Subject: a desk stand that turns a phone to follow a face

Hello,

We make phone accessories on our own assembly lines. Our customers film themselves while they cook, teach or exercise. Our app already finds the face with the phone's own camera and sends turn commands over Bluetooth. We now need the stand that obeys them: a rechargeable, motorised phone holder for the desk. We plan 100,000 a year.

It must turn endlessly in either direction, at 60 degrees a second, and run for 8 hours of ordinary tracking on one charge. It charges from our Micro-USB leads. It should also screw onto any camera tripod with a 1/4-20 thread.

The heaviest phone weighs 265 g and is 163 mm tall. Phones are 65 to 90 mm wide and up to 9 mm thick, with rounded edges, and people use them upright and on their side. The user should be able to tilt the phone at least 30 degrees forwards and back by hand, and it must stay there when the screen is touched lightly.

The foot may take up no more than 105 mm of desk in any direction. The stand may be 200 mm high without a phone, and weigh 300 g. We would like it to stay standing on a surface that slopes 10 degrees, whichever way the phone is turned or tilted.

It is used indoors, on desks and kitchen counters, so expect dust but no rain.

Our lines work with ordinary bench tools, and no part should need fitting by hand to its neighbour. Our service bench must be able to change the battery with a screwdriver.

Regards

---

**What a 265 g phone does to a small stand**

The phone is the heaviest single thing here, and it sits high. I put the tilt hinge on the pan axis, 80 mm over the table, and the phone's back in the plane of that axis. The tilt stops are at 30 degrees.

- **Tilt.** At the forward stop the phone's centre is 54 mm off the pan axis. With clamp and arm, (265 × 54 + 40 × 34 + 25 × 13) g mm × 9.81 m/s² = 0.16 N m. I design for 0.25 N m, to leave room for a touch.
- **Roll.** On its side, the phone's centre can lie 34 mm from the roll axis: 0.265 × 9.81 × 0.034 = 0.09 N m. I design for 0.2 N m.
- **Pan.** Inertia at full tilt is about 0.0012 kg m² with the phone upright, and 0.0015 with it on its side. Reaching 60 degrees a second in 0.2 s takes up to 0.0015 × 5.2 = 8 mN m.

**Choices that set the layout**

| Question | Chosen | Alternative, and why it loses |
|---|---|---|
| Pan motor | Geared stepper | A hobby servo has end stops. A DC gearmotor needs a sensor to hold a steady speed |
| Carrying the turntable | Its own ball bearing | The motor's shaft alone: in a bush some 5 mm long, 0.05 mm of play moves the phone 1 mm at 100 mm height |
| Aiming by hand | Tilt hinge plus roll lock | A ball joint frees both angles at once, so turning the phone on its side loses the tilt |
| Gripping | Two sprung jaws | With one fixed jaw, the middle of a 90 mm phone lies 12.5 mm off that of a 65 mm one |

**Turning without a wire across the joint**

Cell, boards and motor all stay in the fixed dome, so nothing twists and the turn is endless. The 28BYJ-48 motor drives the turntable directly through an acetal collar. A felt pad adds about 5 mN m of drag, so that the phone does not coast through the gearbox's lash. The need is 8 + 5 = 13 mN m, against 30 mN m rated.

A 6802 bearing, 15 × 24 × 5 mm, takes the tilting moment. Moulded seats only centre it. Hub and carrier towers stand 0.2 mm short, so their screws clamp the rings endwise. The motor's pilot floats by 0.1 mm a side: its shaft finds the collar first, and then its screws are tightened. A rib 0.3 mm under the disc catches knocks.

**A hinge that holds after the plastic settles**

An M4 screw squeezes the arm's fork onto two nylon washers. Three disc springs in series, pressed by 0.45 mm, give an estimated 240 N. Friction is 2 × 240 × 0.25 × 4.4 mm = 0.53 N m. If the plastic settles by 0.08 mm and friction falls to about 0.2, roughly a third of a newton metre is left. Snap caps come off for resetting.

The arm's blade is 26 × 3 mm at its head and 60 mm long. With 0.25 N m all along it, ABS at 2.3 GPa would bend by up to 250 × 60 / (2300 × 58.5) = 0.11 rad, over 6 degrees. Glass-filled nylon at 5 GPa more than halves that.

**Jaws and roll lock**

Each jaw has a long leg and a slim rail that run past the other jaw's, so 35 mm stay guided at full opening. The jaws take 56 to 100 mm. Each spring gives 0.65 N/mm: 3.6 N shut and 18 N wide open.

The knob draws arm and clamp together. From 0.3 N m by hand, friction under its wide face leaves about 135 N of pull, and 135 × 0.2 × 9.6 mm = 0.26 N m.

The arm's ledge catches a slipping phone. It is dished at 61.4 mm about the roll axis, so that jaw and phone corners can pass. With the roll axis 6 mm lower, the jaws would meet the ledge when a phone over 84 mm wide is turned on its side, or one over 80 mm if it is the heaviest, which sags. The 6 mm are (90 − 84) / 2 + 2 + 1, for the sag and 1 mm of room.

**Pieces, materials and processes**

At 100,000 a year, moulds pay for every shaped plastic piece. That asks for draft, even walls and coring behind bosses.

| Pieces | Material | Process |
|---|---|---|
| Dome, bottom plate, top ring, turntable, motor carrier, button, clamp body | ABS | Injection moulding; slides for the dome's openings and the turntable's hinge |
| Knob | ABS | Moulded over its M4 bolt |
| Arm | PA6-GF30, for stiffness | Injection moulding, three slides |
| Jaws, back plate | PC-ABS, for toughness | Injection moulding |
| Drive collar; friction washers; hinge caps; light pipe | Acetal; PA6; PP; PC | Injection moulding |
| Jaw pads | EPDM rubber | Pressed in a mould |
| Feet, back pad; drag pad; cell tape | EPDM; felt; foam | Die cut |
| Two boards | FR4 | Etched and reflowed |
| Jaw springs | Spring steel | Coiled |
| Ballast plate | Zinc-plated steel | Punched from 2 mm sheet |

Bought: motor, bearing, cell, switch, connectors, tripod nut, screws, nuts and disc springs.

**Power and leads**

A protected 18650 cell holds 3.7 × 2.0 = 7.4 Wh. I take tracking at 0.8 W on average, so it lasts 9 hours on paper. Turning without a pause takes 1.4 W, and the cell then lasts 5 hours. A converter gives 5.9 V, which leaves the motor about 5 V after its driver. Three keyed leads join cell, motor and button board to the main board. The motor's is 125 mm long and the button's 120 mm, to be plugged in with the floor held 80 mm off.

**Building and opening it**

1. Bearing, drag pad, turntable and collar go into the dome.
2. Light pipe, button and its board follow, then top ring, carrier and motor.
3. Ballast plate, cell and main board go on the floor. Leads are plugged in, four screws close the base, and the feet cover them.
4. Washers, arm, hinge screw and caps go on.
5. The clamp is built apart and held on by the knob.

To change the cell, service peels off the feet, undoes four screws, pulls the cell off its foam tape, and fits new tape and new feet.

**Where it tips**

With stops at 37 degrees, a foot of 92 mm and no ballast, the common centre would lie only 8 mm inside the feet's reach at the forward stop. The stand would bear about 4 degrees of slope, and a backward touch of 0.4 N would tip it. So the tilt stops at 30 degrees, the floor runs out past the dome to 104.6 mm across and carries the feet with it, and a 14 g steel plate is screwed down inside. That leaves next to nothing spare of desk or mass.

At the forward stop the common centre is now (265 × 54 + 40 × 34 + 25 × 13) g mm / 560 g = 29 mm off the axis. The feet reach 49.5 mm at the rear gap, the least of any direction. That leaves 21 mm at a height of about 107 mm: 11 degrees of slope. With the phone on its side it is about 12. A phone pushed up to roll but left upright bears less: about 10 degrees if it is 76 mm wide, and 9 if it is 90 mm wide.

At the backward stop 23 mm are left. A touch on the middle of the screen, with a lever of about 145 mm, tips the stand at 0.56 × 9.81 × 23 / 145 = 0.9 N. Near the top of the screen the lever is 220 mm, and 0.6 N is enough. I take a light touch as 0.5 N. A 90 mm wide phone left pushed up by 12 mm falls just short of that: 23 − 265 × 6 / 560 = 20 mm are left, the lever is 232 mm, and 0.56 × 9.81 × 20 / 232 = 0.47 N tips the stand. All this is to be tested.

**Check against the brief**

| Target | Verdict |
|---|---|
| Endless turn, 60 degrees a second | Endless: met. Speed: needs 13 of the 30 mN m rated, on a level desk; torque at that speed and smoothness to be tested. On a 10 degree slope the heaviest phone at the tilt stop adds 0.157 × sin 10° = 27 mN m, and 40 is too much: if the buyer wants it to turn there too, it needs a stronger motor |
| Bluetooth commands | Controller planned for the main board, not drawn yet; link to be tested |
| 8 hours | 9 hours on paper, but not shown until the average of ordinary tracking is measured; above 7.4 / 8 = 0.92 W it needs a larger cell |
| Micro-USB, 1/4-20 | 1/4-20: met, with a brass insert 8 mm long. Micro-USB: the dome has its opening, 8.2 × 3.1 mm, but the socket behind it isn't in the model yet, and must be placed so that the plug seats |
| 265 g, 163 mm phone | Held: the ledge carries it upright, and on its side the jaws grip even a 65 mm wide one with 3.6 + 4.5 × 0.65 = 6.5 N each, against its 2.6 N; see slope |
| 65 to 90 mm wide, upright | Met, 56 to 100 mm |
| 65 to 90 mm wide, on its side | Met by calculation, with 1 mm between jaw and ledge after the sag; to be tested with a 265 g phone 90 mm wide |
| 9 mm thick | Met with edges rounded about 3 mm; square edges push on the pads' lips |
| Tilt of 30 degrees | Drawn at 30 each way with nothing spare, so moulding tolerance can take it below. The arm's stop ribs must be cut back by that much, and the slope worked out again; to be measured on the first mouldings |
| Stays when touched | Hinge: met by calculation, settling to be tested. Stand: met by calculation for a touch of 0.5 N, as it takes 0.6 to 0.9 N to tip it at the backward stop with the heaviest phone on the ledge; to be tested. Missed narrowly, at 0.47 N near the top of the screen, if that phone is 90 mm wide and left pushed up |
| 105 mm of desk | Met, 104.6 mm |
| 200 mm high | Met, 181 mm, or 198 mm with the clamp turned on its side |
| 300 g | 295 g estimated, too close to call; to be weighed, and any excess must come out of the dome's 2.2 mm wall |
| 10 degree slope | Met by calculation with the phone on the ledge, 11 degrees, or on its side, 12; to be tested. Missed by 1 degree at the forward stop with the heaviest phone, if it is 90 mm wide and left upright after being pushed up |
| Indoor dust | Skirt under the disc, no seal; to be tested |
| No hand fitting, bench tools | Bench tools: met, with a hot iron for the tripod nut; hinge friction is set at assembly. No hand fitting: not shown, as the press fits grip by only 0.04 to 0.09 mm; the moulds' tolerances have to be worked out against that |
| Battery by screwdriver | Met, at the price of new feet and tape |

Other trade-offs: a phone that stands on the ledge must be pushed up before it is rolled, by about 7 mm for one 76 mm wide and 12 mm for one 90 mm wide. The jaws are not linked, so on its side a 265 g phone sags 2.6 N / (2 × 0.65 N/mm) = 2 mm. Only friction, in the gears and at the felt, holds the pan angle when the motor is off.

**Open points**

- Slope with a wide, heavy phone left pushed up: 9 degrees, where 10 are wished for. Foot and mass have nothing more to give, so the buyer has to say whether this is enough. The model that follows has no remedy for it.
- Touch with the same phone left pushed up: at the backward stop 0.47 N near the top of the screen tips the stand, where I count 0.5 N as a light touch. This too is for the buyer to judge.

design.py (build123d, millimetres) builds the pieces and their assembly, and ends with product, the parts list, where each made piece names the folder of its shop programs. Part 1 of 2:

FILE: design.py
"""Auto face tracking phone holder: a motorised pan base, a friction tilt hinge, a roll lock and a sprung two-jaw clamp."""
import math

from build123d import *


DRAFT, RIB_DRAFT, SEAT_DRAFT = 1, 0.6, 0.5
WALL = 2.2
SLIDE_PLAY = 0.15
LEAD_IN = 0.4
LIGHT_GRIP, SEAT_GRIP, GLUE_PLAY = 0.04, 0.09, 0.1  # on the diameter: of a light press, of the bearing and the shaft's flats, of a glued seat

# Screws for plastics: diameter, length, head diameter, head height; then their holes
BIG_SCREW, BIG_PILOT, BIG_BOSS = (2.9, 9.5, 5.5, 2.4), 2.3, 6
SMALL_SCREW, SMALL_PILOT, SMALL_CLEAR, SMALL_BOSS = (2.2, 6.5, 4.2, 1.8), 1.75, 2.4, 4.6
CASE_SCREW = (2.2, 9.5, 4.2, 1.8)
M4, M4_CLEAR, M4_FLATS, M4_NUT_H = 4, 4.2, 7, 3.2

# Dome (base pieces have their origin on the pan axis, at the table)
BASE_R, DOME_ARC, DOME_ARC_Z = 46, 160, 3
SEAM_Z, CREST_Z, CREST_SLANT, CREST_FILLET = 3.5, 68.5, 5, 0.6
DECK_Z, DECK_T, WELL_R, WELL_T, CREST_T, SEAT_TOP = 65.8, 2, 27.1, 1.4, 3.2, 66.8
PORT_Z, PORT_W, PORT_H, PORT_BEVEL = 24.3, 8.2, 3.1, 1.1  # USB Micro-B
PORT_WALL, PORT_RELIEF_W = 0.5, 9.4
RUB_RIB_R, RUB_RIB_W, RUB_RIB_Z, RUB_GAP = 18.6, 1.2, 67.3, 0.3
DRAG_PAD, DRAG_PAD_CORNER, DRAG_PAD_R, DRAG_SQUEEZE = (7, 3, 3), 1, 16, 0.5
KEY_W = 1.4
PILLAR_R, PILLAR_ANGLE, PILLAR_Z, PILLAR_D, PILLAR_BORE, PILLAR_FLOOR = 34.5, 60, 42, 7.8, 5.2, 2
BOSS_FLOOR, WEB_Z = 1.7, 32
PROP_X, PROP_W, PROP_T = 18, 7, 1.1

# Pan bearing 6802 and the drive under it
BEARING_BORE, BEARING_D, BEARING_W, BEARING_RACE = 15, 24, 5, 17.9
BEARING_Z = 60.3
INNER_SHOULDER_D, OUTER_SHOULDER_D, SEAT_SKIRT = 17.6, 21.6, 2.5
NIP = 0.2  # hub and towers stand this much short, so that their screws clamp the rings
COLLAR_T, COLLAR_SCREW_X, DOG_W, DOG_L, DOG_H, DOG_CORNER = 2, 4.9, 5.4, 11.4, 4.5, 1.8
DOG_PLAY, PILOT_PLAY, FUNNEL_D, SHOULDER_ROOM = 0.04, 0.2, 5.4, 0.6
CARRIER_Z, CARRIER_T, CARRIER_EDGE, MOTOR_BOSS_H = 54.2, 1.8, 4.5, 7.5
TOWER_R, TOWER_ANGLES, TOWER_D, TOWER_BORE, TOWER_FLOOR = 24.5, (90, 225, 315), 7.4, 4.6, 1.6
# Geared stepper 28BYJ-48
CAN_D, CAN_H, CAN_OFFSET, EAR_PITCH, EAR_W, EAR_T, EAR_HOLE = 28, 19, 8, 35, 7, 0.8, 4.2
PILOT_D, PILOT_H, SHAFT_D, SHAFT_H, SHAFT_FLATS, FLAT_L, SHAFT_IN = 9, 1.5, 5, 10, 3, 6, 3
HOOD_W, HOOD_H, HOOD_REACH = 14.6, 17, 17

# Bottom plate, feet and cell
FLOOR_R, FLOOR_Z, FLOOR_FILLET, LIP_H, LIP_T = 52.3, 1.3, 1.5, 3, 1.5  # wider than the dome, for a steadier stand
TAB_W, TAB_Z, TAB_R = 13, 0.7, (47.3, 50.6)
FOOT_R, FOOT_CORNER, FOOT_ARC, FOOT_PITCH, FOOT_T = (31, 50.8), 2, 76, 86, 2
BALLAST, BALLAST_CORNER, BALLAST_Y, BALLAST_Z, BALLAST_SCREW_X = (58, 16, 2), 1, -16, 9.5, 22
TRIPOD_THREAD, TRIPOD_NUT_D, TRIPOD_NUT_L, TRIPOD_NUT_Z, TRIPOD_BOSS = 6.35, 8, 8, 2, 13  # 1/4-20 UNC, at the root of its knurl
CELL_D, CELL_L, CELL_PLAY, CELL_Y, SADDLE_X, RIB_T = 18.4, 68, 0.5, 16, 24, 1.4  # protected 18650
TAPE_L, TAPE_W, TAPE_T, TAPE_CORNER, TAPE_SQUEEZE = 40, 8, 2, 1, 0.6

# Boards and their sockets: ways, pitch, length over the end pins, width, height
BOARD_T, BOARD_Z = 1.6, 21.2
BOARD_X, BOARD_FRONT, BOARD_BACK, BOARD_CORNER = 30, 3, -24, 1
NECK_X, NECK_Y, CHIN, NOSE_X, NOSE_Y = 12, -39.6, (5.5, -41.4), 3.8, -42.9
BOARD_SCREWS = [(x * side, y) for x, y in ((8.4, -35.5), (26.5, -0.5)) for side in (-1, 1)]
POST_PILOT, POST_CORE_D, POST_CORE_Z = 6, 2.5, 13.5
CELL_SOCKET, CELL_SOCKET_AT = (3, 2, 3.9, 4.5, 6), (18, -1, 0)  # JST PH
BUTTON_SOCKET, BUTTON_SOCKET_AT = (4, 2, 3.9, 4.5, 6), (-17, -1, 0)  # JST PH
MOTOR_SOCKET, MOTOR_SOCKET_AT = (5, 2.5, 4.9, 5.75, 7), (25.5, -14, 90)  # JST XH
SOCKET_WALL, SOCKET_FLOOR, PIN_ROW_OFFSET, PLUG_PROUD, WIRE_D = 0.6, 1.5, 0.55, 2, 1
PANEL_Y, PANEL_W, PANEL_Z0, PANEL_Z1, PANEL_WIRE_Z, PANEL_WIRE_PITCH = 29.5, 29.4, 32.2, 54, 35, 2.54
PANEL_RIB_X, PANEL_RIB_Y, PANEL_RIB_Z, PANEL_STEP_Z, PANEL_PLAY, PANEL_WAIST = 8.8, 20.5, 34, 47, 0.1, 25.6

# Power button and lamp, in the front of the dome
BUTTON_Z, BUTTON_D, BUTTON_SEAT_Y, BUTTON_PROUD, BUTTON_GAP = 42, 11, 36.3, 0, 0.3
BUTTON_WALL, BUTTON_EARS, BUTTON_EAR_T, BUTTON_PLAY, PLUNGER_D = 1.4, (19, 9.4), 1.8, 0.2, 2.4
SWITCH_W, SWITCH_BODY_H, SWITCH_H, SWITCH_STEM_D, SWITCH_TRAVEL = 6, 2.5, 3.1, 3.4, 0.25
LAMP_Z, LAMP_D, LAMP_L, LAMP_COLLAR_D, LAMP_COLLAR_L, LAMP_SEAT_Y = 51, 3, 2.8, 4.6, 2.8, 35.55

# Top ring
RIM_R, RIM_Z, RIM_SLOPE = 28, 72, 28
RING_R, RING_Z = (21.9, 26.6), (69.9, 71.7)
TICKS, TICK_W, TICK_DEPTH = 24, 0.6, 0.3
RING_T, RING_CORE_Z = 1.3, 69.2

# Turntable
DISC_R, CROWN_Z, CROWN_RISE = 21.4, 69.3, 0.4
SKIRT_Z, SKIRT_T, DOG_SOCKET_Z = 66.5, 1.6, 73
HINGE_Z, TILT = 80, 30
LUG_R, LUG_X, LUG_FOOT_X, LUG_FLARE_Z = 7.5, 7, 9.9, 77
WASHER_D, WASHER_X, SEAT_PLAY, LUG_CORE_D, LUG_WEB, SPIGOT_L = 13, 6.6, 0.1, (6.8, 10.4), 2, 3

# Arm (origin on the hinge axis)
ARM_W, ARM_EDGE, ROLL_H = 26, 0.6, 79.5
BLADE_FRONT, BLADE_BACK, BELLY, HEEL = -11, -14, (-15.3, 36), (-13.6, 7)
CHEEK_R, CHEEK_X, HEEL_ANGLE = 10, 10.2, 40
TOE_Y, TOE_Z, LEDGE_Z, MOUTH_Z, MOUTH_Y = 15.4, 0.6, 19.3, -0.3, (-10.4, 13.4)
DISH_X = 12.2
GROOVES, GROOVE_Z, GROOVE_FLOOR = [(-7.9, 5.2), (0, 8), (7.9, 5.2)], (20, 61), -13.2
PAD_X, STOP_RIB_X, STOP_RIB_T = 8.8, 3.5, 2.2
CAP_D, CAP_H, CAP_T, CAP_FILLET = 16.8, 4.5, 1, 0.8
CAP_BOSS_D, CAP_BOSS_H, CATCH_R, CATCH_ROOT, CATCH_W, NECK_L, BARB = 12.8, 3, 6.85, 6.15, 3.5, 1.3, 0.3
NUT_SEAT_X, HEAD_SEAT_X, HINGE_SCREW_L = 10.2, 12.2, 30
DISCS, DISC_SPRING, DISC_FITTED = 3, (10, 4.2, 0.5), 0.6  # outside, bore, thickness; each is 0.75 high when free

# Clamp (origin on the roll axis in the phone's back; its z points to the knob)
BODY_L, BODY_H, BODY_FRONT, BODY_FLOOR, BODY_BACK, BODY_BEVEL = 59, 32, 0.7, 2.2, 9.2, 1.5
PLATE_BACK, TONGUE_X, TONGUE_H, TONGUE_FILLET = 11, 37.4, 28, 2
TONGUE_TIP_X, TONGUE_TIP_T, END_WALL, GUIDE_T, WINDOW_D, KEEPER_D = 34.9, 1, 1.5, 1.4, 9, (5, 7.1)
CLAMP_SCREW_X, CLAMP_SCREW_SEAT, CLAMP_BOSS_D, CLAMP_BOSS_MEET, CLAMP_BOSS_NEST = (-24.8, -12, 12, 24.8), 2.7, 6.8, 4.1, 0.6
NUT_SEAT, NUT_BOSS = 8.5, (10.8, 9.1, 2.5)
BACK_PAD, BACK_PAD_CORNER = (55.6, 22, 1), 2
GRIP_MIN, JAW_TRAVEL = 56, 22
JAW_FRONT, JAW_BACK = -11.5, 9.6
JAW_X, JAW_H = (37.1, 38.2, 37), (41.4, 42.4)  # at the front, the crease and the back
JAW_BEVEL, JAW_BLEND, JAW_CORNER, JAW_FILLET = 35, 4, 2.5, 0.6
POCKET_Y, POCKET_W, POCKET_X, POCKET_FLOOR = 9.75, 5.9, 35.1, 3.35
JAW_WALL, JAW_FLOOR = 2.4, 0.8
RECESS_PLAY, RECESS_CORNER = 0.4, 0.5  # on each side of the tongue, more than the legs' play
LEG_Y, RAIL_Y, LEG_END, STUB_END, RAIL_END, LEG_ROOT = (4.75, 12.85), (13, 14.2), -22, 22.3, -27.8, 32
CHANNEL_W, POST_X, POST_L, POST_W = 5.6, 18, 5, 2.8
PAD_LIP, PAD_LIP_Z, PAD_CELLS, PAD_SQUEEZE = 1.6, -8.7, 4, 0.2
SPRING_D, SPRING_WIRE, SPRING_COILS, SPRING_FREE, SPRING_Z = 5.2, 0.6, 21, 44, 6.3
KNOB_D, KNOB_L, KNOB_BORE, KNOB_BORE_DEPTH, KNOB_BEVEL, KNOB_DISH = 22.2, 10, 10.6, 5.8, 0.8, 2.5
FLUTES, FLUTE_R, FLUTE_DEPTH = 16, 3.5, 0.5
KNOB_HUB_D, KNOB_HUB_L, KNOB_CORE_R = 10, 2.7, (6.8, 8.8)
BOLT_SEAT, BOLT_L, BOLT_HEAD_H = 0.2, 10, 2.8

# Phone
PHONE_H, PHONE_W, PHONE_T, PHONE_CORNER, PHONE_Z, PHONE_OUT = 150.9, 75.7, 8.3, 11, 101.6, 220
LENS_AT, LENS_D, LENS_H, FLASH_DROP = (26.5, 64), 10.4, 2, 9
PHONE_KEYS = [(56.5, 5), (43.5, 9.5), (31, 9.5)]  # middle and length
PHONE_LIFT, RATED_PHONE_H = 6, 163

ROLL_Z = HINGE_Z + ROLL_H
BEARING_TOP = BEARING_Z + BEARING_W
DECK_UNDER = DECK_Z - DECK_T
BOARD_TOP = BOARD_Z + BOARD_T
CELL_Z = SEAM_Z + TAPE_T - TAPE_SQUEEZE + CELL_D / 2
PANEL_FACE = PANEL_Y + BOARD_T
BUTTON_TRAVEL = BUTTON_GAP + SWITCH_TRAVEL
LEG_Z = (BODY_FLOOR + SLIDE_PLAY, BODY_BACK - SLIDE_PLAY)
JAW_OUT = (PHONE_W - GRIP_MIN) / 2
CHANNEL_END = LEG_END + END_WALL
SPRING_L = POST_X - CHANNEL_END - JAW_OUT
SPRING_Y = sum(LEG_Y) / 2
DISH_R = math.hypot(ROLL_H - LEDGE_Z, DISH_X)
CEILING = ROLL_H - DISH_R - 2
DRAG_PAD_Z = RUB_RIB_Z + RUB_GAP + DRAG_SQUEEZE - DRAG_PAD[2]
PILLAR_ANGLES = (PILLAR_ANGLE, 180 - PILLAR_ANGLE, 180 + PILLAR_ANGLE, -PILLAR_ANGLE)
FOOT_ANGLES = [90 + k * FOOT_PITCH for k in (-1.5, -0.5, 0.5, 1.5)]
MOTOR_SCREWS = [(side * EAR_PITCH / 2, -CAN_OFFSET) for side in (-1, 1)]
COLLAR_SCREWS = [(side * COLLAR_SCREW_X, 0) for side in (-1, 1)]
BALLAST_SCREWS = [(side * BALLAST_SCREW_X, BALLAST_Y) for side in (-1, 1)]
UP = (Align.CENTER, Align.CENTER, Align.MIN)
DOWN = (Align.CENTER, Align.CENTER, Align.MAX)


def polar(r, angle):
    return r * math.cos(math.radians(angle)), r * math.sin(math.radians(angle))


def lean(height, angle=DRAFT):
    """How far a drafted wall of that height leans."""
    return height * math.tan(math.radians(angle))


def dome_r(z, inset=0):
    """The dome's radius at height z, inset under its outer face."""
    return BASE_R - DOME_ARC + math.sqrt((DOME_ARC - inset) ** 2 - (z - DOME_ARC_Z) ** 2)


def seat_r(z):
    """The radius of the dome's bearing seat at height z."""
    return (BEARING_D - SEAT_GRIP) / 2 + lean(BEARING_TOP - z, SEAT_DRAFT)


PILLARS = [polar(PILLAR_R, angle) for angle in PILLAR_ANGLES]
CARRIER_SCREWS = [polar(TOWER_R, angle) for angle in TOWER_ANGLES]
BUTTON_HEIGHT = dome_r(BUTTON_Z) + BUTTON_PROUD - BUTTON_SEAT_Y
BUTTON_SLOPE = math.degrees(math.asin((BUTTON_Z - DOME_ARC_Z) / DOME_ARC))


def section(points, plane=Plane.XZ):
    """A closed outline on a plane."""
    with BuildSketch(plane) as sketch:
        with BuildLine():
            Polyline(*points, close=True)
        make_face()
    return sketch.sketch


def pilot_hole(d, depth):
    """The cored hole for a thread-forming screw, along +z from its mouth, with a lead-in and draft."""
    mouth = d / 2 + 0.03
    with BuildPart(mode=Mode.PRIVATE) as hole:
        revolve(section([(0, 0), (mouth + 0.3, 0), (mouth, 0.3), (mouth - lean(depth, RIB_DRAFT), depth), (0, depth)]), Axis.Z)
    return hole.part


def dome_section(inset, top):
    """Half section of all that lies inset or more under the dome's outer face, up to top."""
    with BuildSketch(Plane.XZ) as sketch:
        with BuildLine():
            flank = ThreePointArc(*[(dome_r(z, inset), z) for z in (SEAM_Z, (SEAM_Z + top) / 2, top)])
            Polyline(flank @ 1, (0, top), (0, SEAM_Z), flank @ 0)
        make_face()
    return sketch.sketch


def port_section():
    """The opening for a USB Micro-B plug, on a plane just inside the back wall."""
    with BuildSketch(Plane.XZ.offset(dome_r(PORT_Z, WALL) - 1)) as sketch:
        with Locations((0, PORT_Z)):
            Rectangle(PORT_W, PORT_H)
        chamfer(sketch.vertices().group_by(Axis.Y)[0], PORT_BEVEL)
        fillet(sketch.vertices(), 0.4)
    return sketch.sketch


def foot_section(grow=0):
    with BuildSketch() as sketch:
        with BuildLine():
            inner, outer = [CenterArc((0, 0), r, -FOOT_ARC / 2, FOOT_ARC) for r in (FOOT_R[0] + FOOT_CORNER, FOOT_R[1] - FOOT_CORNER)]
            Line(inner @ 0, outer @ 0)
            Line(inner @ 1, outer @ 1)
        make_face()
        offset(amount=FOOT_CORNER + grow)
    return sketch.sketch


def crest(drop=0):
    """The slanted plane of the dome's top edge, or one that far under it."""
    return Plane.XY.offset(CREST_Z - drop).rotated((-CREST_SLANT, 0, 0))


def make_dome():
    with BuildPart() as dome:
        # Shell: its top edge slants down to the front, round a well for the top ring
        revolve(dome_section(0, RIM_Z + 1), Axis.Z)
        split(bisect_by=crest(), keep=Keep.BOTTOM)
        fillet(dome.faces().sort_by(Axis.Z)[-1].edges(), CREST_FILLET)
        with Locations((0, 0, DECK_Z)):
            Cone(WELL_R, WELL_R + lean(RIM_Z - DECK_Z), RIM_Z - DECK_Z, align=UP, mode=Mode.SUBTRACT)
        revolve(dome_section(WALL, DECK_UNDER), Axis.Z, mode=Mode.SUBTRACT)
        with BuildPart(mode=Mode.SUBTRACT):
            revolve(dome_section(WALL, RIM_Z), Axis.Z)
            split(bisect_by=crest(CREST_T), keep=Keep.BOTTOM)
            Cone(WELL_R + WELL_T - lean(DECK_Z), WELL_R + WELL_T + lean(RIM_Z - DECK_Z), RIM_Z, align=UP, mode=Mode.SUBTRACT)

        # Screw bosses with their ties, the key, and the ribs that hold the button board
        with BuildPart():
            with BuildSketch(Plane.XY.offset(DECK_Z)):
                grown = 2 * lean(DECK_Z - PILLAR_Z, RIB_DRAFT)
                with Locations(*PILLARS):
                    Circle((SMALL_BOSS - 0.2 + grown) / 2)
            extrude(amount=PILLAR_Z - DECK_Z, taper=RIB_DRAFT)
            with BuildSketch(Plane.XY.offset(DECK_Z)):
                with Locations(*[Rot(Z=angle) * Pos(PILLAR_R + 6) for angle in PILLAR_ANGLES]):
                    Rectangle(9, 1 + grown)
            extrude(amount=PILLAR_Z + 1 - DECK_Z, taper=RIB_DRAFT)
            with BuildSketch(Plane.XY.offset(DECK_Z)):
                with Locations((-PANEL_RIB_X, PANEL_RIB_Y), (PANEL_RIB_X, PANEL_RIB_Y)):
                    Rectangle(RIB_T + 0.4, BASE_R - PANEL_RIB_Y, align=(Align.CENTER, Align.MIN))
            extrude(amount=PANEL_RIB_Z - DECK_Z, taper=RIB_DRAFT)
            behind, before, end = PANEL_Y - PANEL_PLAY, PANEL_FACE + PANEL_PLAY, PANEL_Z1 + 2 * PANEL_PLAY
            slot = [(behind - lean(end - WEB_Z, RIB_DRAFT), WEB_Z), (behind, end), (before, end),
                    (before + 0.1, PANEL_STEP_Z), (BUTTON_SEAT_Y, PANEL_STEP_Z), (BUTTON_SEAT_Y + lean(PANEL_STEP_Z - WEB_Z, RIB_DRAFT), WEB_Z)]
            extrude(section(slot, Plane.YZ), PANEL_RIB_X + RIB_T, both=True, mode=Mode.SUBTRACT)
            key_r = dome_r(SEAM_Z, WALL) - LIP_T
            extrude(section([(key_r, SEAM_Z + 1), (BASE_R, SEAM_Z + 1), (BASE_R, WEB_Z), (key_r - lean(WEB_Z - SEAM_Z), WEB_Z)]), KEY_W / 2, both=True)
            revolve(dome_section(WALL / 2, DECK_Z - DECK_T / 2), Axis.Z, mode=Mode.INTERSECT)

        # The bosses are cored right up to the wall, so that the polished face does not sink over them
        with BuildPart(mode=Mode.SUBTRACT):
            with Locations(Plane.XY.offset(PILLAR_Z)), Locations(*PILLARS):
                add(pilot_hole(SMALL_PILOT, DECK_UNDER - PILLAR_Z))
            revolve(dome_section(BOSS_FLOOR, DECK_Z), Axis.Z, mode=Mode.INTERSECT)

        # Two cross-shaped props keep the cell down on its tape
        with BuildPart():
            height = DECK_UNDER - CELL_Z - CELL_D / 2 + 1
            grown = 2 * lean(height, RIB_DRAFT)
            with BuildSketch(Plane.XY.offset(DECK_UNDER)):
                with Locations((-PROP_X, CELL_Y), (PROP_X, CELL_Y)):
                    Rectangle(PROP_W + grown, PROP_T + grown)
                    Rectangle(PROP_T + grown, PROP_W + grown)
            extrude(amount=-height, taper=RIB_DRAFT)
            with Locations((0, CELL_Y, CELL_Z)):
                Cylinder(CELL_D / 2, CELL_L, rotation=(0, 90, 0), mode=Mode.SUBTRACT)

        # Bearing seat (6802), the rubbing rib, the drag pad's pocket, and holes for the top ring's bosses
        seat, mouth, rib = seat_r(BEARING_TOP), BEARING_Z - SEAT_SKIRT, RUB_RIB_W / 2
        revolve(section([(0, mouth), (seat + 1.8, mouth), (seat + 2, DECK_UNDER), (seat + 2, DECK_Z), (seat + 1, SEAT_TOP), (0, SEAT_TOP)]), Axis.Z)
        revolve(section([(0, mouth), (seat_r(mouth) + LEAD_IN, mouth), (seat_r(mouth + LEAD_IN), mouth + LEAD_IN), (seat, BEARING_TOP),
                         (OUTER_SHOULDER_D / 2, BEARING_TOP), (OUTER_SHOULDER_D / 2 - 0.1, SEAT_TOP), (0, SEAT_TOP)]), Axis.Z, mode=Mode.SUBTRACT)
        with BuildSketch(Plane.XY.offset(DRAG_PAD_Z)):
            with Locations((0, DRAG_PAD_R)):
                RectangleRounded(DRAG_PAD[0] + 0.2, DRAG_PAD[1] + 0.2, DRAG_PAD_CORNER + 0.1)
        extrude(amount=DECK_Z - DRAG_PAD_Z, mode=Mode.SUBTRACT)
        revolve(section([(RUB_RIB_R - rib - 0.1, DECK_Z), (RUB_RIB_R + rib + 0.1, DECK_Z), (RUB_RIB_R + rib, RUB_RIB_Z), (RUB_RIB_R - rib, RUB_RIB_Z)]), Axis.Z)
        with Locations(Plane.XY.offset(DECK_UNDER)), Locations(*CARRIER_SCREWS):
            Cylinder(SMALL_BOSS / 2 + 0.1, DECK_T, align=UP, mode=Mode.SUBTRACT)

        # Charging port, with the wall thinned behind it so that the plug seats
        with BuildPart(mode=Mode.SUBTRACT):
            top = PORT_Z + PORT_H / 2
            Cone(dome_r(top, PORT_WALL) + lean(top, RIB_DRAFT), dome_r(top, PORT_WALL), top, align=UP)
            relief = [(-PORT_RELIEF_W / 2 - 0.5, 0), (PORT_RELIEF_W / 2 + 0.5, 0), (PORT_RELIEF_W / 2, WEB_Z), (-PORT_RELIEF_W / 2, WEB_Z)]
            extrude(section(relief), BASE_R, dir=(0, -1, 0), mode=Mode.INTERSECT)
        extrude(port_section(), 2 * WALL, mode=Mode.SUBTRACT)

        # Button and lamp holes
        with BuildSketch(Plane.XZ.offset(-PANEL_FACE)):
            with Locations((0, BUTTON_Z)):
                Circle(BUTTON_D / 2 + BUTTON_PLAY)
            with Locations((0, LAMP_Z)):
                Circle((LAMP_D + GLUE_PLAY) / 2)
        extrude(amount=PANEL_FACE - BASE_R, mode=Mode.SUBTRACT)
    return dome.part


def make_bottom_plate():
    lip = dome_r(SEAM_Z + LIP_H, WALL) - 0.1
    with BuildPart() as plate:
        with Locations((0, 0, FLOOR_Z)):
            Cone(FLOOR_R - 0.2, FLOOR_R, SEAM_Z - FLOOR_Z, align=UP)
        fillet(plate.edges().filter_by(GeomType.CIRCLE).sort_by(Axis.Z)[0], FLOOR_FILLET)

        # Tab under the rear edge
        with BuildPart():
            revolve(section([(TAB_R[0], TAB_Z), (TAB_R[1], TAB_Z), (TAB_R[1] + 1, FLOOR_Z + 1), (TAB_R[0] - 1, FLOOR_Z + 1)]), Axis.Z)
            with Locations((0, -BASE_R)):
                Box(TAB_W, BASE_R, BASE_R, mode=Mode.INTERSECT)

        # Locating lip, notched for the dome's key
        top = SEAM_Z + LIP_H
        revolve(section([(lip - LIP_T, SEAM_Z), (lip, SEAM_Z), (lip - 0.05, top - LEAD_IN), (lip - LEAD_IN, top), (lip - LIP_T + 0.1, top)]), Axis.Z)
        with Locations((lip, 0, SEAM_Z)):
            Box(4 * LIP_T, KEY_W + 0.4, LIP_H, align=UP, mode=Mode.SUBTRACT)

        # Pillars for the case screws, and the web between the front two that props the button board
        height = PILLAR_Z - SEAM_Z
        with BuildSketch(Plane.XY.offset(SEAM_Z)):
            with Locations((0, PILLARS[0][1])):
                Rectangle(2 * PILLARS[0][0], RIB_T + 0.3)
        extrude(amount=WEB_Z - SEAM_Z, taper=RIB_DRAFT)
        with Locations(Plane.XY.offset(SEAM_Z)), Locations(*PILLARS):
            Cone(PILLAR_D / 2 + lean(height, RIB_DRAFT), PILLAR_D / 2, height, align=UP)
        with Locations(*PILLARS):
            Cone(PILLAR_BORE / 2 + lean(PILLAR_Z, RIB_DRAFT), PILLAR_BORE / 2, PILLAR_Z - PILLAR_FLOOR, align=UP, mode=Mode.SUBTRACT)
            Cylinder(SMALL_CLEAR / 2, PILLAR_Z, align=UP, mode=Mode.SUBTRACT)

        # Posts of the main board, cored from below
        with Locations(Plane.XY.offset(SEAM_Z)), Locations(*BOARD_SCREWS):
            Cone(SMALL_BOSS / 2 + lean(BOARD_Z - SEAM_Z), SMALL_BOSS / 2, BOARD_Z - SEAM_Z, align=UP)
        with Locations(*BOARD_SCREWS):
            with Locations(Location((0, 0, BOARD_Z), (180, 0, 0))):
                add(pilot_hole(SMALL_PILOT, POST_PILOT), mode=Mode.SUBTRACT)
            Cone(POST_CORE_D / 2 + lean(POST_CORE_Z), POST_CORE_D / 2, POST_CORE_Z, align=UP, mode=Mode.SUBTRACT)

        # Bosses of the ballast plate
        with Locations(Plane.XY.offset(SEAM_Z)), Locations(*BALLAST_SCREWS):
            Cone(SMALL_BOSS / 2 + lean(BALLAST_Z - SEAM_Z), SMALL_BOSS / 2, BALLAST_Z - SEAM_Z, align=UP)
        with Locations(*BALLAST_SCREWS):
            with Locations(Location((0, 0, BALLAST_Z), (180, 0, 0))):
                add(pilot_hole(SMALL_PILOT, POST_PILOT), mode=Mode.SUBTRACT)

        # Cradle of the cell: two end stops, and two saddles that leave room for the tape to give
        with BuildPart():
            with BuildSketch(Plane.XY.offset(SEAM_Z)):
                with Locations((-SADDLE_X, CELL_Y), (SADDLE_X, CELL_Y)):
                    Rectangle(RIB_T + 0.3, CELL_D + 3)
                with Locations(*[(side * (CELL_L / 2 + CELL_PLAY + (RIB_T + 0.3) / 2), CELL_Y - 2) for side in (-1, 1)]):
                    Rectangle(RIB_T + 0.3, CELL_D / 2)
            extrude(amount=CELL_Z - SEAM_Z - 1.5, taper=DRAFT)
            with Locations((0, CELL_Y, CELL_Z - TAPE_SQUEEZE / 2)):
                Cylinder(CELL_D / 2 + 0.05, CELL_L, rotation=(0, 90, 0), mode=Mode.SUBTRACT)

        # Tripod socket: the nut is set from inside, against a shoulder
        top, seat = TRIPOD_NUT_Z + TRIPOD_NUT_L, (TRIPOD_NUT_D - LIGHT_GRIP) / 2
        with Locations((0, 0, SEAM_Z)):
            Cone(TRIPOD_BOSS / 2 + lean(top - SEAM_Z), TRIPOD_BOSS / 2, top - SEAM_Z, align=UP)
        revolve(section([(0, FLOOR_Z), (3.4, FLOOR_Z), (3.4, TRIPOD_NUT_Z), (seat, TRIPOD_NUT_Z), (seat, top - TRIPOD_NUT_L / 2), (seat + 0.05, top - LEAD_IN),
                         (seat + LEAD_IN, top), (0, top)]), Axis.Z, mode=Mode.SUBTRACT)

        # Recesses for the feet
        with BuildSketch():
            with Locations(*[Rot(Z=angle) for angle in FOOT_ANGLES]):
                add(foot_section(0.2))
        extrude(amount=FOOT_T, mode=Mode.SUBTRACT)
    return plate.part


def make_foot():
    with BuildPart() as foot:
        extrude(foot_section(), FOOT_T, dir=(0, 0, 1))
    return foot.part


def make_cell_tape():
    with BuildPart() as tape:
        with BuildSketch():
            RectangleRounded(TAPE_L, TAPE_W, TAPE_CORNER)
        extrude(amount=TAPE_T)
    return tape.part


def make_ballast_plate():
    with BuildPart() as plate:
        with BuildSketch():
            RectangleRounded(*BALLAST[:2], BALLAST_CORNER)
            with Locations((-BALLAST_SCREW_X, 0), (BALLAST_SCREW_X, 0)):
                Circle(SMALL_CLEAR / 2, mode=Mode.SUBTRACT)
        extrude(amount=BALLAST[2])
    return plate.part


def make_drag_pad():
    """Felt under the turntable: its drag of 5 mN m keeps the phone from coasting through the gearbox's lash."""
    with BuildPart() as pad:
        with BuildSketch():
            RectangleRounded(*DRAG_PAD[:2], DRAG_PAD_CORNER)
        extrude(amount=DRAG_PAD[2])
    return pad.part


def make_motor_carrier():
    top, spigot, pilot = CARRIER_Z + CARRIER_T, seat_r(BEARING_Z - 0.3) + LIGHT_GRIP / 2, (PILOT_D + PILOT_PLAY) / 2
    with BuildPart() as carrier:
        nose, (ear_x, ear_y), tail_y = CARRIER_SCREWS[0], MOTOR_SCREWS[1], CARRIER_SCREWS[2][1]
        with BuildSketch(Plane.XY.offset(CARRIER_Z)):
            Polygon(nose, (-ear_x, ear_y), (-ear_x, tail_y), (ear_x, tail_y), (ear_x, ear_y), align=None)
            offset(amount=CARRIER_EDGE)
            Circle(spigot + 3)
        extrude(amount=CARRIER_T)

        # The ring is a light press in the bearing's own seat, and clamps the outer ring.
        # The motor's pilot floats in its hole, so that the shaft finds its place in the collar before the motor's screws are tightened
        inner = OUTER_SHOULDER_D / 2 - 0.4
        revolve(section([(inner - 0.1, top), (seat_r(top) + LIGHT_GRIP / 2, top), (spigot, BEARING_Z - 0.3), (spigot - 0.3, BEARING_Z), (inner + 0.3, BEARING_Z)]), Axis.Z)
        with Locations(Plane.XY.offset(top)), Locations(*MOTOR_SCREWS):
            Cone(BIG_BOSS / 2 + lean(MOTOR_BOSS_H), BIG_BOSS / 2, MOTOR_BOSS_H, align=UP)
        with Locations(Plane.XY.offset(CARRIER_Z)):
            Cylinder(pilot, CARRIER_T, align=UP, mode=Mode.SUBTRACT)
            Cone(pilot + LEAD_IN, pilot, LEAD_IN, align=UP, mode=Mode.SUBTRACT)
            with Locations(*MOTOR_SCREWS):
                add(pilot_hole(BIG_PILOT, CARRIER_T + MOTOR_BOSS_H), mode=Mode.SUBTRACT)
            with Locations(*CARRIER_SCREWS):
                height = DECK_UNDER - NIP - CARRIER_Z
                Cone(TOWER_D / 2 + lean(height), TOWER_D / 2, height, align=UP)
                Cone(TOWER_BORE / 2 + lean(height), TOWER_BORE / 2, height - TOWER_FLOOR, align=UP, mode=Mode.SUBTRACT)
                Cylinder(SMALL_CLEAR / 2, height, align=UP, mode=Mode.SUBTRACT)
    return carrier.part


def make_drive_collar():
    """Origin in the face that clamps the inner ring. Its slot is a push fit on the shaft, tightest across the flats."""
    with BuildPart() as collar:
        Cylinder(INNER_SHOULDER_D / 2, COLLAR_T, align=DOWN)
        with BuildSketch():
            RectangleRounded(DOG_W - DOG_PLAY, DOG_L - DOG_PLAY, DOG_CORNER)
        extrude(amount=DOG_H)
        draft([face for face in collar.faces() if abs(face.center().Z - DOG_H / 2) < 0.1], Plane.XY, DRAFT)
        chamfer(collar.edges().group_by(Axis.Z)[-1], 0.3)
        with BuildSketch(Plane.XY.offset(-COLLAR_T)):
            Circle((SHAFT_D - LIGHT_GRIP) / 2)
            Rectangle(SHAFT_FLATS - SEAT_GRIP, 2 * SHAFT_D, mode=Mode.INTERSECT)
        extrude(amount=COLLAR_T + DOG_H, mode=Mode.SUBTRACT)

        # A funnel leads the flats in, and keeps the shaft's shoulder free of the collar
        mouth = FUNNEL_D / 2
        revolve(section([(0, -COLLAR_T), (mouth, -COLLAR_T), (mouth, SHOULDER_ROOM - COLLAR_T), (SHAFT_FLATS / 2 - 0.1, SHOULDER_ROOM + 0.7 - COLLAR_T),
                         (0, SHOULDER_ROOM + 0.7 - COLLAR_T)]), Axis.Z, mode=Mode.SUBTRACT)
        with Locations(*COLLAR_SCREWS):
            Cylinder(SMALL_CLEAR / 2, COLLAR_T, align=DOWN, mode=Mode.SUBTRACT)
    return collar.part


def make_top_ring():
    """The dished, grooved ring round the turntable: a wedge that lies on the dome's slanted top."""
    foot = CREST_Z - lean(BASE_R, CREST_SLANT)
    with BuildPart() as ring:
        revolve(section([(RING_R[0] - 0.1, foot), (RING_R[0], RING_Z[0]), (RING_R[1], RING_Z[1]), (RING_R[1] + 0.2, RIM_Z), (RIM_R - 0.3, RIM_Z),
                         (RIM_R + 0.15, RIM_Z - 0.3), (RIM_R + lean(RIM_Z - foot, RIM_SLOPE), foot)]), Axis.Z)
        split(bisect_by=crest(), keep=Keep.TOP)

        # Its seat in the well, the coring on both sides of that, and the bosses that the carrier's screws enter
        seat = WELL_R - 0.1
        flank = [(RIM_R + lean(RIM_Z - z, RIM_SLOPE) - RING_T - 0.2, z) for z in (RING_CORE_Z, foot)]
        revolve(section([(seat - 0.5, foot), (seat - 0.5, RING_CORE_Z), *flank]), Axis.Z, mode=Mode.SUBTRACT)
        revolve(section([(RING_R[0] - 0.1, DECK_Z), (RING_R[0], RING_Z[0]), (RING_R[1], RING_Z[1]), (seat + 0.1, RING_Z[1]), (seat, DECK_Z)]), Axis.Z)
        inner, outer = RING_R[0] + RING_T, seat - RING_T
        revolve(section([(inner - 0.1, foot), (inner, RING_Z[0] - 1.2), (outer - 0.1, RING_Z[1] - 2.1), (outer, foot)]), Axis.Z, mode=Mode.SUBTRACT)
        with Locations(Plane.XY.offset(DECK_UNDER)), Locations(*CARRIER_SCREWS):
            Cone(SMALL_BOSS / 2, SMALL_BOSS / 2 + 0.07, RING_Z[0] - DECK_UNDER, align=UP)
            add(pilot_hole(SMALL_PILOT, SMALL_SCREW[1] - TOWER_FLOOR + 0.55), mode=Mode.SUBTRACT)

        # Radial grooves
        with BuildPart(mode=Mode.PRIVATE) as tick:
            groove = [(RING_R[0] - 0.2, RING_Z[0] - TICK_DEPTH), (RING_R[1] - 0.1, RING_Z[1] - TICK_DEPTH), (RING_R[1] - 0.1, RIM_Z), (RING_R[0] - 0.2, RIM_Z)]
            extrude(section(groove), TICK_W / 2, both=True)
        with PolarLocations(0, TICKS, start_angle=180 / TICKS):
            add(tick.part, mode=Mode.SUBTRACT)
    return ring.part


def make_turntable():
    hub, hub_end, under = (BEARING_BORE + SEAT_GRIP) / 2, BEARING_Z + NIP, RUB_RIB_Z + RUB_GAP
    with BuildPart() as table:
        # A low crown with a dust skirt, and the hub (6802)
        with BuildSketch(Plane.XZ):
            with BuildLine():
                crown = TangentArc((0, CROWN_Z + CROWN_RISE), (DISC_R - 0.1, CROWN_Z), tangent=(1, 0))
                Polyline(crown @ 1, (DISC_R, SKIRT_Z), (DISC_R - SKIRT_T, SKIRT_Z), (DISC_R - SKIRT_T - 0.3, under), (INNER_SHOULDER_D / 2 + 0.1, under),
                         (INNER_SHOULDER_D / 2, BEARING_TOP), (hub, BEARING_TOP), (hub - lean(BEARING_W - NIP - LEAD_IN, SEAT_DRAFT), hub_end + LEAD_IN),
                         (hub - LEAD_IN, hub_end), (0, hub_end), crown @ 0)
            make_face()
        revolve(axis=Axis.Z)

        # Lug, flared at its foot; its flanks are the tilt stops
        with BuildPart():
            with BuildSketch(Plane.YZ):
                with BuildLine():
                    y, z = polar(LUG_R, DRAFT)
                    foot = y + lean(HINGE_Z + z - CROWN_Z)
                    ThreePointArc((y, HINGE_Z + z), (0, HINGE_Z + LUG_R), (-y, HINGE_Z + z))
                    Polyline((-y, HINGE_Z + z), (-foot, CROWN_Z), (foot, CROWN_Z), (y, HINGE_Z + z))
                make_face()
            extrude(amount=LUG_FOOT_X + 1, both=True)
            with BuildSketch(Plane.XZ):
                with BuildLine():
                    top = HINGE_Z + LUG_R + 1
                    side = Line((LUG_X - lean(top - LUG_FLARE_Z), top), (LUG_X, LUG_FLARE_Z))
                    TangentArc(side @ 1, (LUG_FOOT_X, CROWN_Z), tangent=side % 1)
                    mirror(about=Plane.YZ)
                    Line((-LUG_FOOT_X, CROWN_Z), (LUG_FOOT_X, CROWN_Z))
                    Line(side @ 0, (-(side @ 0).X, top))
                make_face()
            extrude(amount=LUG_R + 1, both=True, mode=Mode.INTERSECT)

        # Washer seats, coring and the hinge bore
        core_in, core_out, taper = LUG_CORE_D[0] / 2, LUG_CORE_D[1] / 2, lean(WASHER_X)
        for side in (-1, 1):
            cut = [(0, 0), (0, M4_CLEAR / 2), (WASHER_X, M4_CLEAR / 2), (WASHER_X, core_in), (LUG_WEB / 2, core_in + taper), (LUG_WEB / 2, core_out - taper),
                   (WASHER_X - SPIGOT_L, core_out), (WASHER_X, core_out), (WASHER_X, WASHER_D / 2 + SEAT_PLAY), (LUG_FOOT_X, WASHER_D / 2 + SEAT_PLAY), (LUG_FOOT_X, 0)]
            revolve(section([(side * x, HINGE_Z + r) for x, r in cut]), Axis((0, 0, HINGE_Z), (1, 0, 0)), mode=Mode.SUBTRACT)

        # Socket for the collar's dog, and the collar's screws
        depth = DOG_SOCKET_Z - BEARING_Z
        with BuildPart(mode=Mode.SUBTRACT) as socket:
            with BuildSketch(Plane.XY.offset(BEARING_Z)):
                RectangleRounded(DOG_W, DOG_L, DOG_CORNER)
            extrude(amount=depth)
            draft(socket.faces().sort_by(Axis.Z)[1:-1], Plane.XY.offset(BEARING_Z), DRAFT)
        with Locations(Plane.XY.offset(hub_end)), Locations(*COLLAR_SCREWS):
            add(pilot_hole(SMALL_PILOT, depth - 2), mode=Mode.SUBTRACT)
    return table.part


def make_friction_washer():
    """Origin in the face that bears on the lug; it hangs there by its spigot until the arm's cheek shuts it in."""
    thick, outer, inner = PAD_X - WASHER_X, (LUG_CORE_D[1] - SEAT_PLAY) / 2, LUG_CORE_D[0] / 2 + 0.3
    with BuildPart() as washer:
        revolve(section([(M4_CLEAR / 2, 0), (inner, 0), (inner + lean(SPIGOT_L), -SPIGOT_L), (outer - 0.3, -SPIGOT_L), (outer - lean(SPIGOT_L), 0.3 - SPIGOT_L), (outer, 0),
                         (WASHER_D / 2, 0), (WASHER_D / 2 - lean(thick), thick - LEAD_IN), (WASHER_D / 2 - LEAD_IN, thick), (M4_CLEAR / 2, thick)]), Axis.Z)
    return washer.part


def make_arm():
    half = ARM_W / 2
    with BuildPart() as arm:
        # Side outline: blade, belly, heel, round cheek, toe and ledge
        with BuildSketch(Plane.YZ):
            with BuildLine():
                top, toe = ROLL_H + half + 1, (MOUTH_Y[1] + 0.4, MOUTH_Z)
                heel_end = polar(CHEEK_R, 180 + HEEL_ANGLE)
                toe_start = polar(CHEEK_R, math.degrees(math.atan2(toe[1], toe[0]) - math.acos(CHEEK_R / math.hypot(*toe))))
                Polyline(toe_start, toe, (TOE_Y, TOE_Z), (TOE_Y, LEDGE_Z - lean(TOE_Y - BLADE_FRONT)), (BLADE_FRONT, LEDGE_Z), (BLADE_FRONT, top),
                         (BLADE_BACK, top), (BLADE_BACK, GROOVE_Z[1]))
                belly = ThreePointArc((BLADE_BACK, GROOVE_Z[1]), BELLY, HEEL)
                TangentArc(HEEL, heel_end, tangent=belly % 1)
                ThreePointArc(heel_end, (0, -CHEEK_R), toe_start)
            make_face()
        extrude(amount=half, both=True)
        with BuildSketch(Plane.XZ):
            with Locations((0, ROLL_H + half)):
                Rectangle(ARM_W + 2, 2 * half)
            with Locations((0, ROLL_H)):
                Circle(half, mode=Mode.SUBTRACT)
        extrude(amount=2 * TOE_Y, mode=Mode.SUBTRACT)
        flanks = [edge for edge in arm.edges() if abs(edge.center().X) > half - 0.01 or edge.center().Z > ROLL_H + 1]
        fillet([edge for edge in flanks if edge.bounding_box().size.Y > 4 or edge.bounding_box().size.Z > 0.5], ARM_EDGE)

        # The ledge is dished about the roll axis, for the corners of jaw and phone to pass
        with BuildPart(mode=Mode.SUBTRACT):
            with Locations(Location((0, BLADE_FRONT, ROLL_H), (-90, 0, 0))):
                Cone(DISH_R, DISH_R + lean(2 * TOE_Y), 2 * TOE_Y, align=UP)

        # Three grooves that run out under the knob
        for x, width in GROOVES:
            groove = [(GROOVE_FLOOR, GROOVE_Z[0]), (BLADE_BACK, GROOVE_Z[1] - 0.5), (BELLY[0] - 1, GROOVE_Z[1]), (BELLY[0] - 1, GROOVE_Z[0] - 0.2)]
            extrude(section(groove, Plane.YZ.offset(x)), width / 2, both=True, mode=Mode.SUBTRACT)

        # Fork: the foot is hollow from below, but for the friction pads and two stop ribs
        with BuildPart(mode=Mode.SUBTRACT):
            slack = lean(CHEEK_R + 1 + MOUTH_Z, RIB_DRAFT)
            with BuildSketch(Plane.XY.offset(-CHEEK_R - 1)):
                Rectangle(2 * (CHEEK_X + slack), 4 * TOE_Y)
            extrude(amount=CHEEK_R + 1 + MOUTH_Z, taper=RIB_DRAFT)
            with BuildSketch(Plane.XY.offset(MOUTH_Z)):
                with Locations((0, sum(MOUTH_Y) / 2)):
                    Rectangle(2 * CHEEK_X, MOUTH_Y[1] - MOUTH_Y[0])
            extrude(amount=CEILING - MOUTH_Z, taper=RIB_DRAFT)
        with BuildPart():
            pad = WASHER_D / 2
            with BuildSketch(Plane.YZ):
                Circle(pad)
                Polygon(polar(pad, -DRAFT), (pad + lean(CEILING), CEILING + 1), (-pad - lean(CEILING), CEILING + 1), polar(pad, 180 + DRAFT), align=None)
            extrude(amount=CHEEK_X + 1, both=True)
            slope = lambda z: PAD_X - lean(z - pad / 2, RIB_DRAFT)
            gap = [(slope(-pad) + LEAD_IN, -pad - 0.1), (slope(1 - pad), 1 - pad), (slope(LEDGE_Z), LEDGE_Z)]
            extrude(section(gap + [(-x, z) for x, z in reversed(gap)]), 2 * pad, both=True, mode=Mode.SUBTRACT)
        with BuildPart():
            with BuildSketch(Plane.XY.offset(CEILING + 1)):
                with Locations((-STOP_RIB_X, sum(MOUTH_Y) / 2), (STOP_RIB_X, sum(MOUTH_Y) / 2)):
                    Rectangle(STOP_RIB_T, MOUTH_Y[1] - MOUTH_Y[0] + 0.6)
            extrude(amount=MOUTH_Z - CEILING - 1, taper=RIB_DRAFT)
            with BuildSketch(Plane.YZ):
                y, z = polar(LUG_R, TILT + DRAFT)
                reach = y + lean(z + CHEEK_R, TILT + DRAFT)
                Polygon((y, z), (-y, z), (-reach, -CHEEK_R), (reach, -CHEEK_R), align=None)
                Circle(LUG_R + 0.3)
            extrude(amount=PAD_X, both=True, mode=Mode.SUBTRACT)

        # Bosses for the caps, each with two ears that its cap snaps over
        for side in (-1, 1):
            neck, end = half + NECK_L, half + CAP_BOSS_H
            boss = [(half - 1, 0), (half - 1, CAP_BOSS_D / 2), (end - LEAD_IN, CAP_BOSS_D / 2), (end, CAP_BOSS_D / 2 - LEAD_IN), (end, 0)]
            revolve(section([(side * x, r) for x, r in boss]), Axis.X)
            with BuildPart():
                ear = [(neck, 0), (neck, CATCH_R), (neck + 0.5, CATCH_R), (end - LEAD_IN, CAP_BOSS_D / 2 - 0.1), (end - LEAD_IN, 0)]
                revolve(section([(side * x, r) for x, r in ear]), Axis.X)
                Box(2 * ARM_W, CAP_D, CATCH_W, mode=Mode.INTERSECT)
            with Locations(*[(side * (half + NECK_L / 2), way * (CATCH_ROOT + 1), 0) for way in (-1, 1)]):
                Box(NECK_L, 2, CAP_BOSS_D, mode=Mode.SUBTRACT)

        # Hinge bore, with the seats of the disc springs and of the nut
        Cylinder(M4_CLEAR / 2, 2 * ARM_W, rotation=(0, 90, 0), mode=Mode.SUBTRACT)
        with BuildSketch(Plane.YZ.offset(-HEAD_SEAT_X)):
            Circle(DISC_SPRING[0] / 2 + SLIDE_PLAY)
        extrude(amount=-CAP_H, taper=-RIB_DRAFT, mode=Mode.SUBTRACT)
        with BuildSketch(Plane.YZ.offset(half + CAP_BOSS_H)):
            RegularPolygon(M4_FLATS / 2 + 0.13, 6, major_radius=False)
        extrude(amount=NUT_SEAT_X - half - CAP_BOSS_H, taper=DRAFT, mode=Mode.SUBTRACT)

        # Eye for the knob's hub
        with Locations((0, BLADE_FRONT, ROLL_H)):
            Cylinder(KNOB_HUB_D / 2 + 0.15, TOE_Y, rotation=(90, 0, 0), mode=Mode.SUBTRACT)
    return arm.part


def make_hinge_cap():
    with BuildPart() as cap:
        Cone(CAP_D / 2, CAP_D / 2 - lean(CAP_H, 2), CAP_H, align=UP)
        fillet(cap.edges().filter_by(GeomType.CIRCLE).sort_by(Axis.Z)[-1], CAP_FILLET)

        # The bead in its bore snaps behind the arm's ears; its slopes let it be prised off to set the hinge
        bore, bead, depth = CATCH_R + 0.03, CATCH_R - BARB, CAP_H - CAP_T
        revolve(section([(0, 0), (bore + BARB, 0), (bead, 0.7), (bead, NECK_L - BARB), (bore, NECK_L + bore - CATCH_R), (bore, depth - 0.3), (bore - 0.3, depth), (0, depth)]),
                Axis.Z, mode=Mode.SUBTRACT)
    return cap.part


def make_knob():
    """Origin in the face that bears on the arm. It is moulded over the head of the roll bolt."""
    with BuildPart() as knob:
        Cone(KNOB_D / 2 + lean(KNOB_L), KNOB_D / 2, KNOB_L, align=UP)
        with PolarLocations(KNOB_D / 2 + FLUTE_R - FLUTE_DEPTH, FLUTES, start_angle=180 / FLUTES):
            Cone(FLUTE_R - lean(KNOB_L), FLUTE_R, KNOB_L, align=UP, mode=Mode.SUBTRACT)
        floor, bore = KNOB_L - KNOB_BORE_DEPTH, KNOB_BORE / 2
        revolve(section([(0, floor), (bore - lean(KNOB_BORE_DEPTH), floor), (bore, KNOB_L - KNOB_BEVEL), (bore + KNOB_BEVEL, KNOB_L), (0, KNOB_L)]), Axis.Z, mode=Mode.SUBTRACT)
        fillet(knob.edges().filter_by_position(Axis.Z, floor - 0.01, floor + 0.01).filter_by(GeomType.CIRCLE), KNOB_DISH)

        # Coring, the hub that the clamp turns on, and the room of the bolt, whose head pulls on the hub's whole length
        depth = KNOB_L - 2
        revolve(section([(KNOB_CORE_R[0], 0), (KNOB_CORE_R[1], 0), (KNOB_CORE_R[1] - lean(depth), depth), (KNOB_CORE_R[0] + lean(depth), depth)]), Axis.Z, mode=Mode.SUBTRACT)
        Cylinder(KNOB_HUB_D / 2, KNOB_HUB_L, align=DOWN)
        chamfer(knob.edges().filter_by(GeomType.CIRCLE).sort_by(Axis.Z)[0], LEAD_IN)
        with BuildSketch(Plane.XY.offset(BOLT_SEAT)):
            RegularPolygon(M4_FLATS / 2, 6, major_radius=False)
        extrude(amount=BOLT_HEAD_H, mode=Mode.SUBTRACT)
        with Locations((0, 0, BOLT_SEAT)):
            Cylinder(M4 / 2, BOLT_L, align=DOWN, mode=Mode.SUBTRACT)
    return knob.part


def body_blank():
    """The clamp body's outside."""
    with BuildPart() as blank:
        with BuildSketch(Plane.XY.offset(BODY_BACK)):
            Rectangle(BODY_L, BODY_H)
        extrude(amount=BODY_FRONT - BODY_BACK, taper=RIB_DRAFT)
    return blank.part

def make_clamp_body():
    depth, way, spine, end = BODY_BACK - BODY_FLOOR, RAIL_Y[1] + SLIDE_PLAY, LEG_Y[0] - SLIDE_PLAY, BODY_L / 2 - END_WALL
    height = NUT_SEAT - M4_NUT_H - SLIDE_PLAY - BODY_FLOOR
    with BuildPart() as body:
        add(body_blank())
        chamfer(body.edges().filter_by(Axis.X).group_by(Axis.Z)[0], BODY_BEVEL)

        # Way for the jaws. What is left standing: the end walls on both sides of each leg, and the posts that seat the springs
        with BuildPart(mode=Mode.SUBTRACT):
            with BuildSketch(Plane.XY.offset(BODY_BACK)):
                Rectangle(BODY_L + 2, 2 * (way + lean(depth, RIB_DRAFT)))
            extrude(amount=-depth, taper=RIB_DRAFT)
            with BuildSketch(Plane.XY.offset(BODY_FLOOR)):
                for y0, y1 in ((-spine, spine), (LEG_Y[1] + SLIDE_PLAY, BODY_H / 2)):
                    with PolarLocations(0, 2), Locations((end, y0)):
                        Rectangle(END_WALL + 2, y1 - y0, align=(Align.MIN, Align.MIN))
                with PolarLocations(0, 2), Locations((POST_X, SPRING_Y)):
                    Rectangle(POST_L, POST_W, align=(Align.MIN, Align.CENTER))
            extrude(amount=depth, taper=RIB_DRAFT, mode=Mode.SUBTRACT)

        # Guide ribs along the legs
        with BuildSketch(Plane.XY.offset(BODY_FLOOR)):
            with GridLocations(1, 2 * spine - GUIDE_T, 1, 2):
                Rectangle(2 * end + END_WALL, GUIDE_T)
        extrude(amount=height, taper=RIB_DRAFT)

        # Screw bosses, the tube that keeps the knob's nut in its pocket, and the recess of the pad
        with Locations(*[(x, 0) for x in CLAMP_SCREW_X]):
            with Locations((0, 0, BODY_FLOOR)):
                Cylinder(CLAMP_BOSS_D / 2, CLAMP_BOSS_MEET + CLAMP_BOSS_NEST - BODY_FLOOR, align=UP)
            with Locations((0, 0, CLAMP_BOSS_MEET)):
                Cylinder(SMALL_BOSS / 2 + 0.1, CLAMP_BOSS_NEST, align=UP, mode=Mode.SUBTRACT)
            Cylinder(SMALL_SCREW[2] / 2 + 0.15, CLAMP_SCREW_SEAT, align=UP, mode=Mode.SUBTRACT)
            Cylinder(SMALL_CLEAR / 2, BODY_BACK, align=UP, mode=Mode.SUBTRACT)
        with Locations((0, 0, BODY_FLOOR)):
            Cone(KEEPER_D[1] / 2, KEEPER_D[1] / 2 - lean(height), height, align=UP)
        Cone(KEEPER_D[0] / 2, KEEPER_D[0] / 2 - lean(BODY_BACK), BODY_BACK, align=UP, mode=Mode.SUBTRACT)
        with BuildSketch():
            RectangleRounded(BACK_PAD[0] + 0.4, BACK_PAD[1] + 0.4, BACK_PAD_CORNER + 0.2)
        extrude(amount=BACK_PAD[2], mode=Mode.SUBTRACT)
    return body.part


def make_back_plate():
    with BuildPart() as plate:
        with BuildSketch(Plane.XY.offset(BODY_BACK)):
            Rectangle(BODY_L, BODY_H)
            RectangleRounded(2 * TONGUE_X, TONGUE_H, TONGUE_FILLET)
        extrude(amount=PLATE_BACK - BODY_BACK)
        chamfer(plate.edges().group_by(Axis.Z)[-1], 0.3)

        # The tongues' tips are thinned to pass over the jaws' rims
        with Locations(*[(side * (TONGUE_TIP_X + 2), 0, PLATE_BACK - TONGUE_TIP_T) for side in (-1, 1)]):
            Box(4, BODY_H, BODY_BACK, align=DOWN, mode=Mode.SUBTRACT)

        # Screw bosses, and the pocket of the knob's nut, which the bolt draws against its floor
        with Locations(*[(x, 0, CLAMP_BOSS_MEET) for x in CLAMP_SCREW_X]):
            height = BODY_BACK - CLAMP_BOSS_MEET
            Cone(SMALL_BOSS / 2, SMALL_BOSS / 2 + lean(height), height, align=UP)
            add(pilot_hole(SMALL_PILOT, height + 0.6), mode=Mode.SUBTRACT)
        with BuildSketch(Plane.XY.offset(BODY_BACK)):
            RectangleRounded(*NUT_BOSS)
        extrude(amount=NUT_SEAT - M4_NUT_H - BODY_BACK, taper=RIB_DRAFT)
        Cylinder(M4_CLEAR / 2, PLATE_BACK, align=UP, mode=Mode.SUBTRACT)
        with BuildSketch(Plane.XY.offset(NUT_SEAT)):
            RegularPolygon((M4_FLATS - LIGHT_GRIP) / 2, 6, major_radius=False)
        extrude(amount=-M4_NUT_H, mode=Mode.SUBTRACT)
        with Locations((0, 0, NUT_SEAT - M4_NUT_H)):
            Cone(M4_FLATS / 2 + 0.3, M4_FLATS / 2 - 0.2, 0.5, align=UP, mode=Mode.SUBTRACT)
    return plate.part
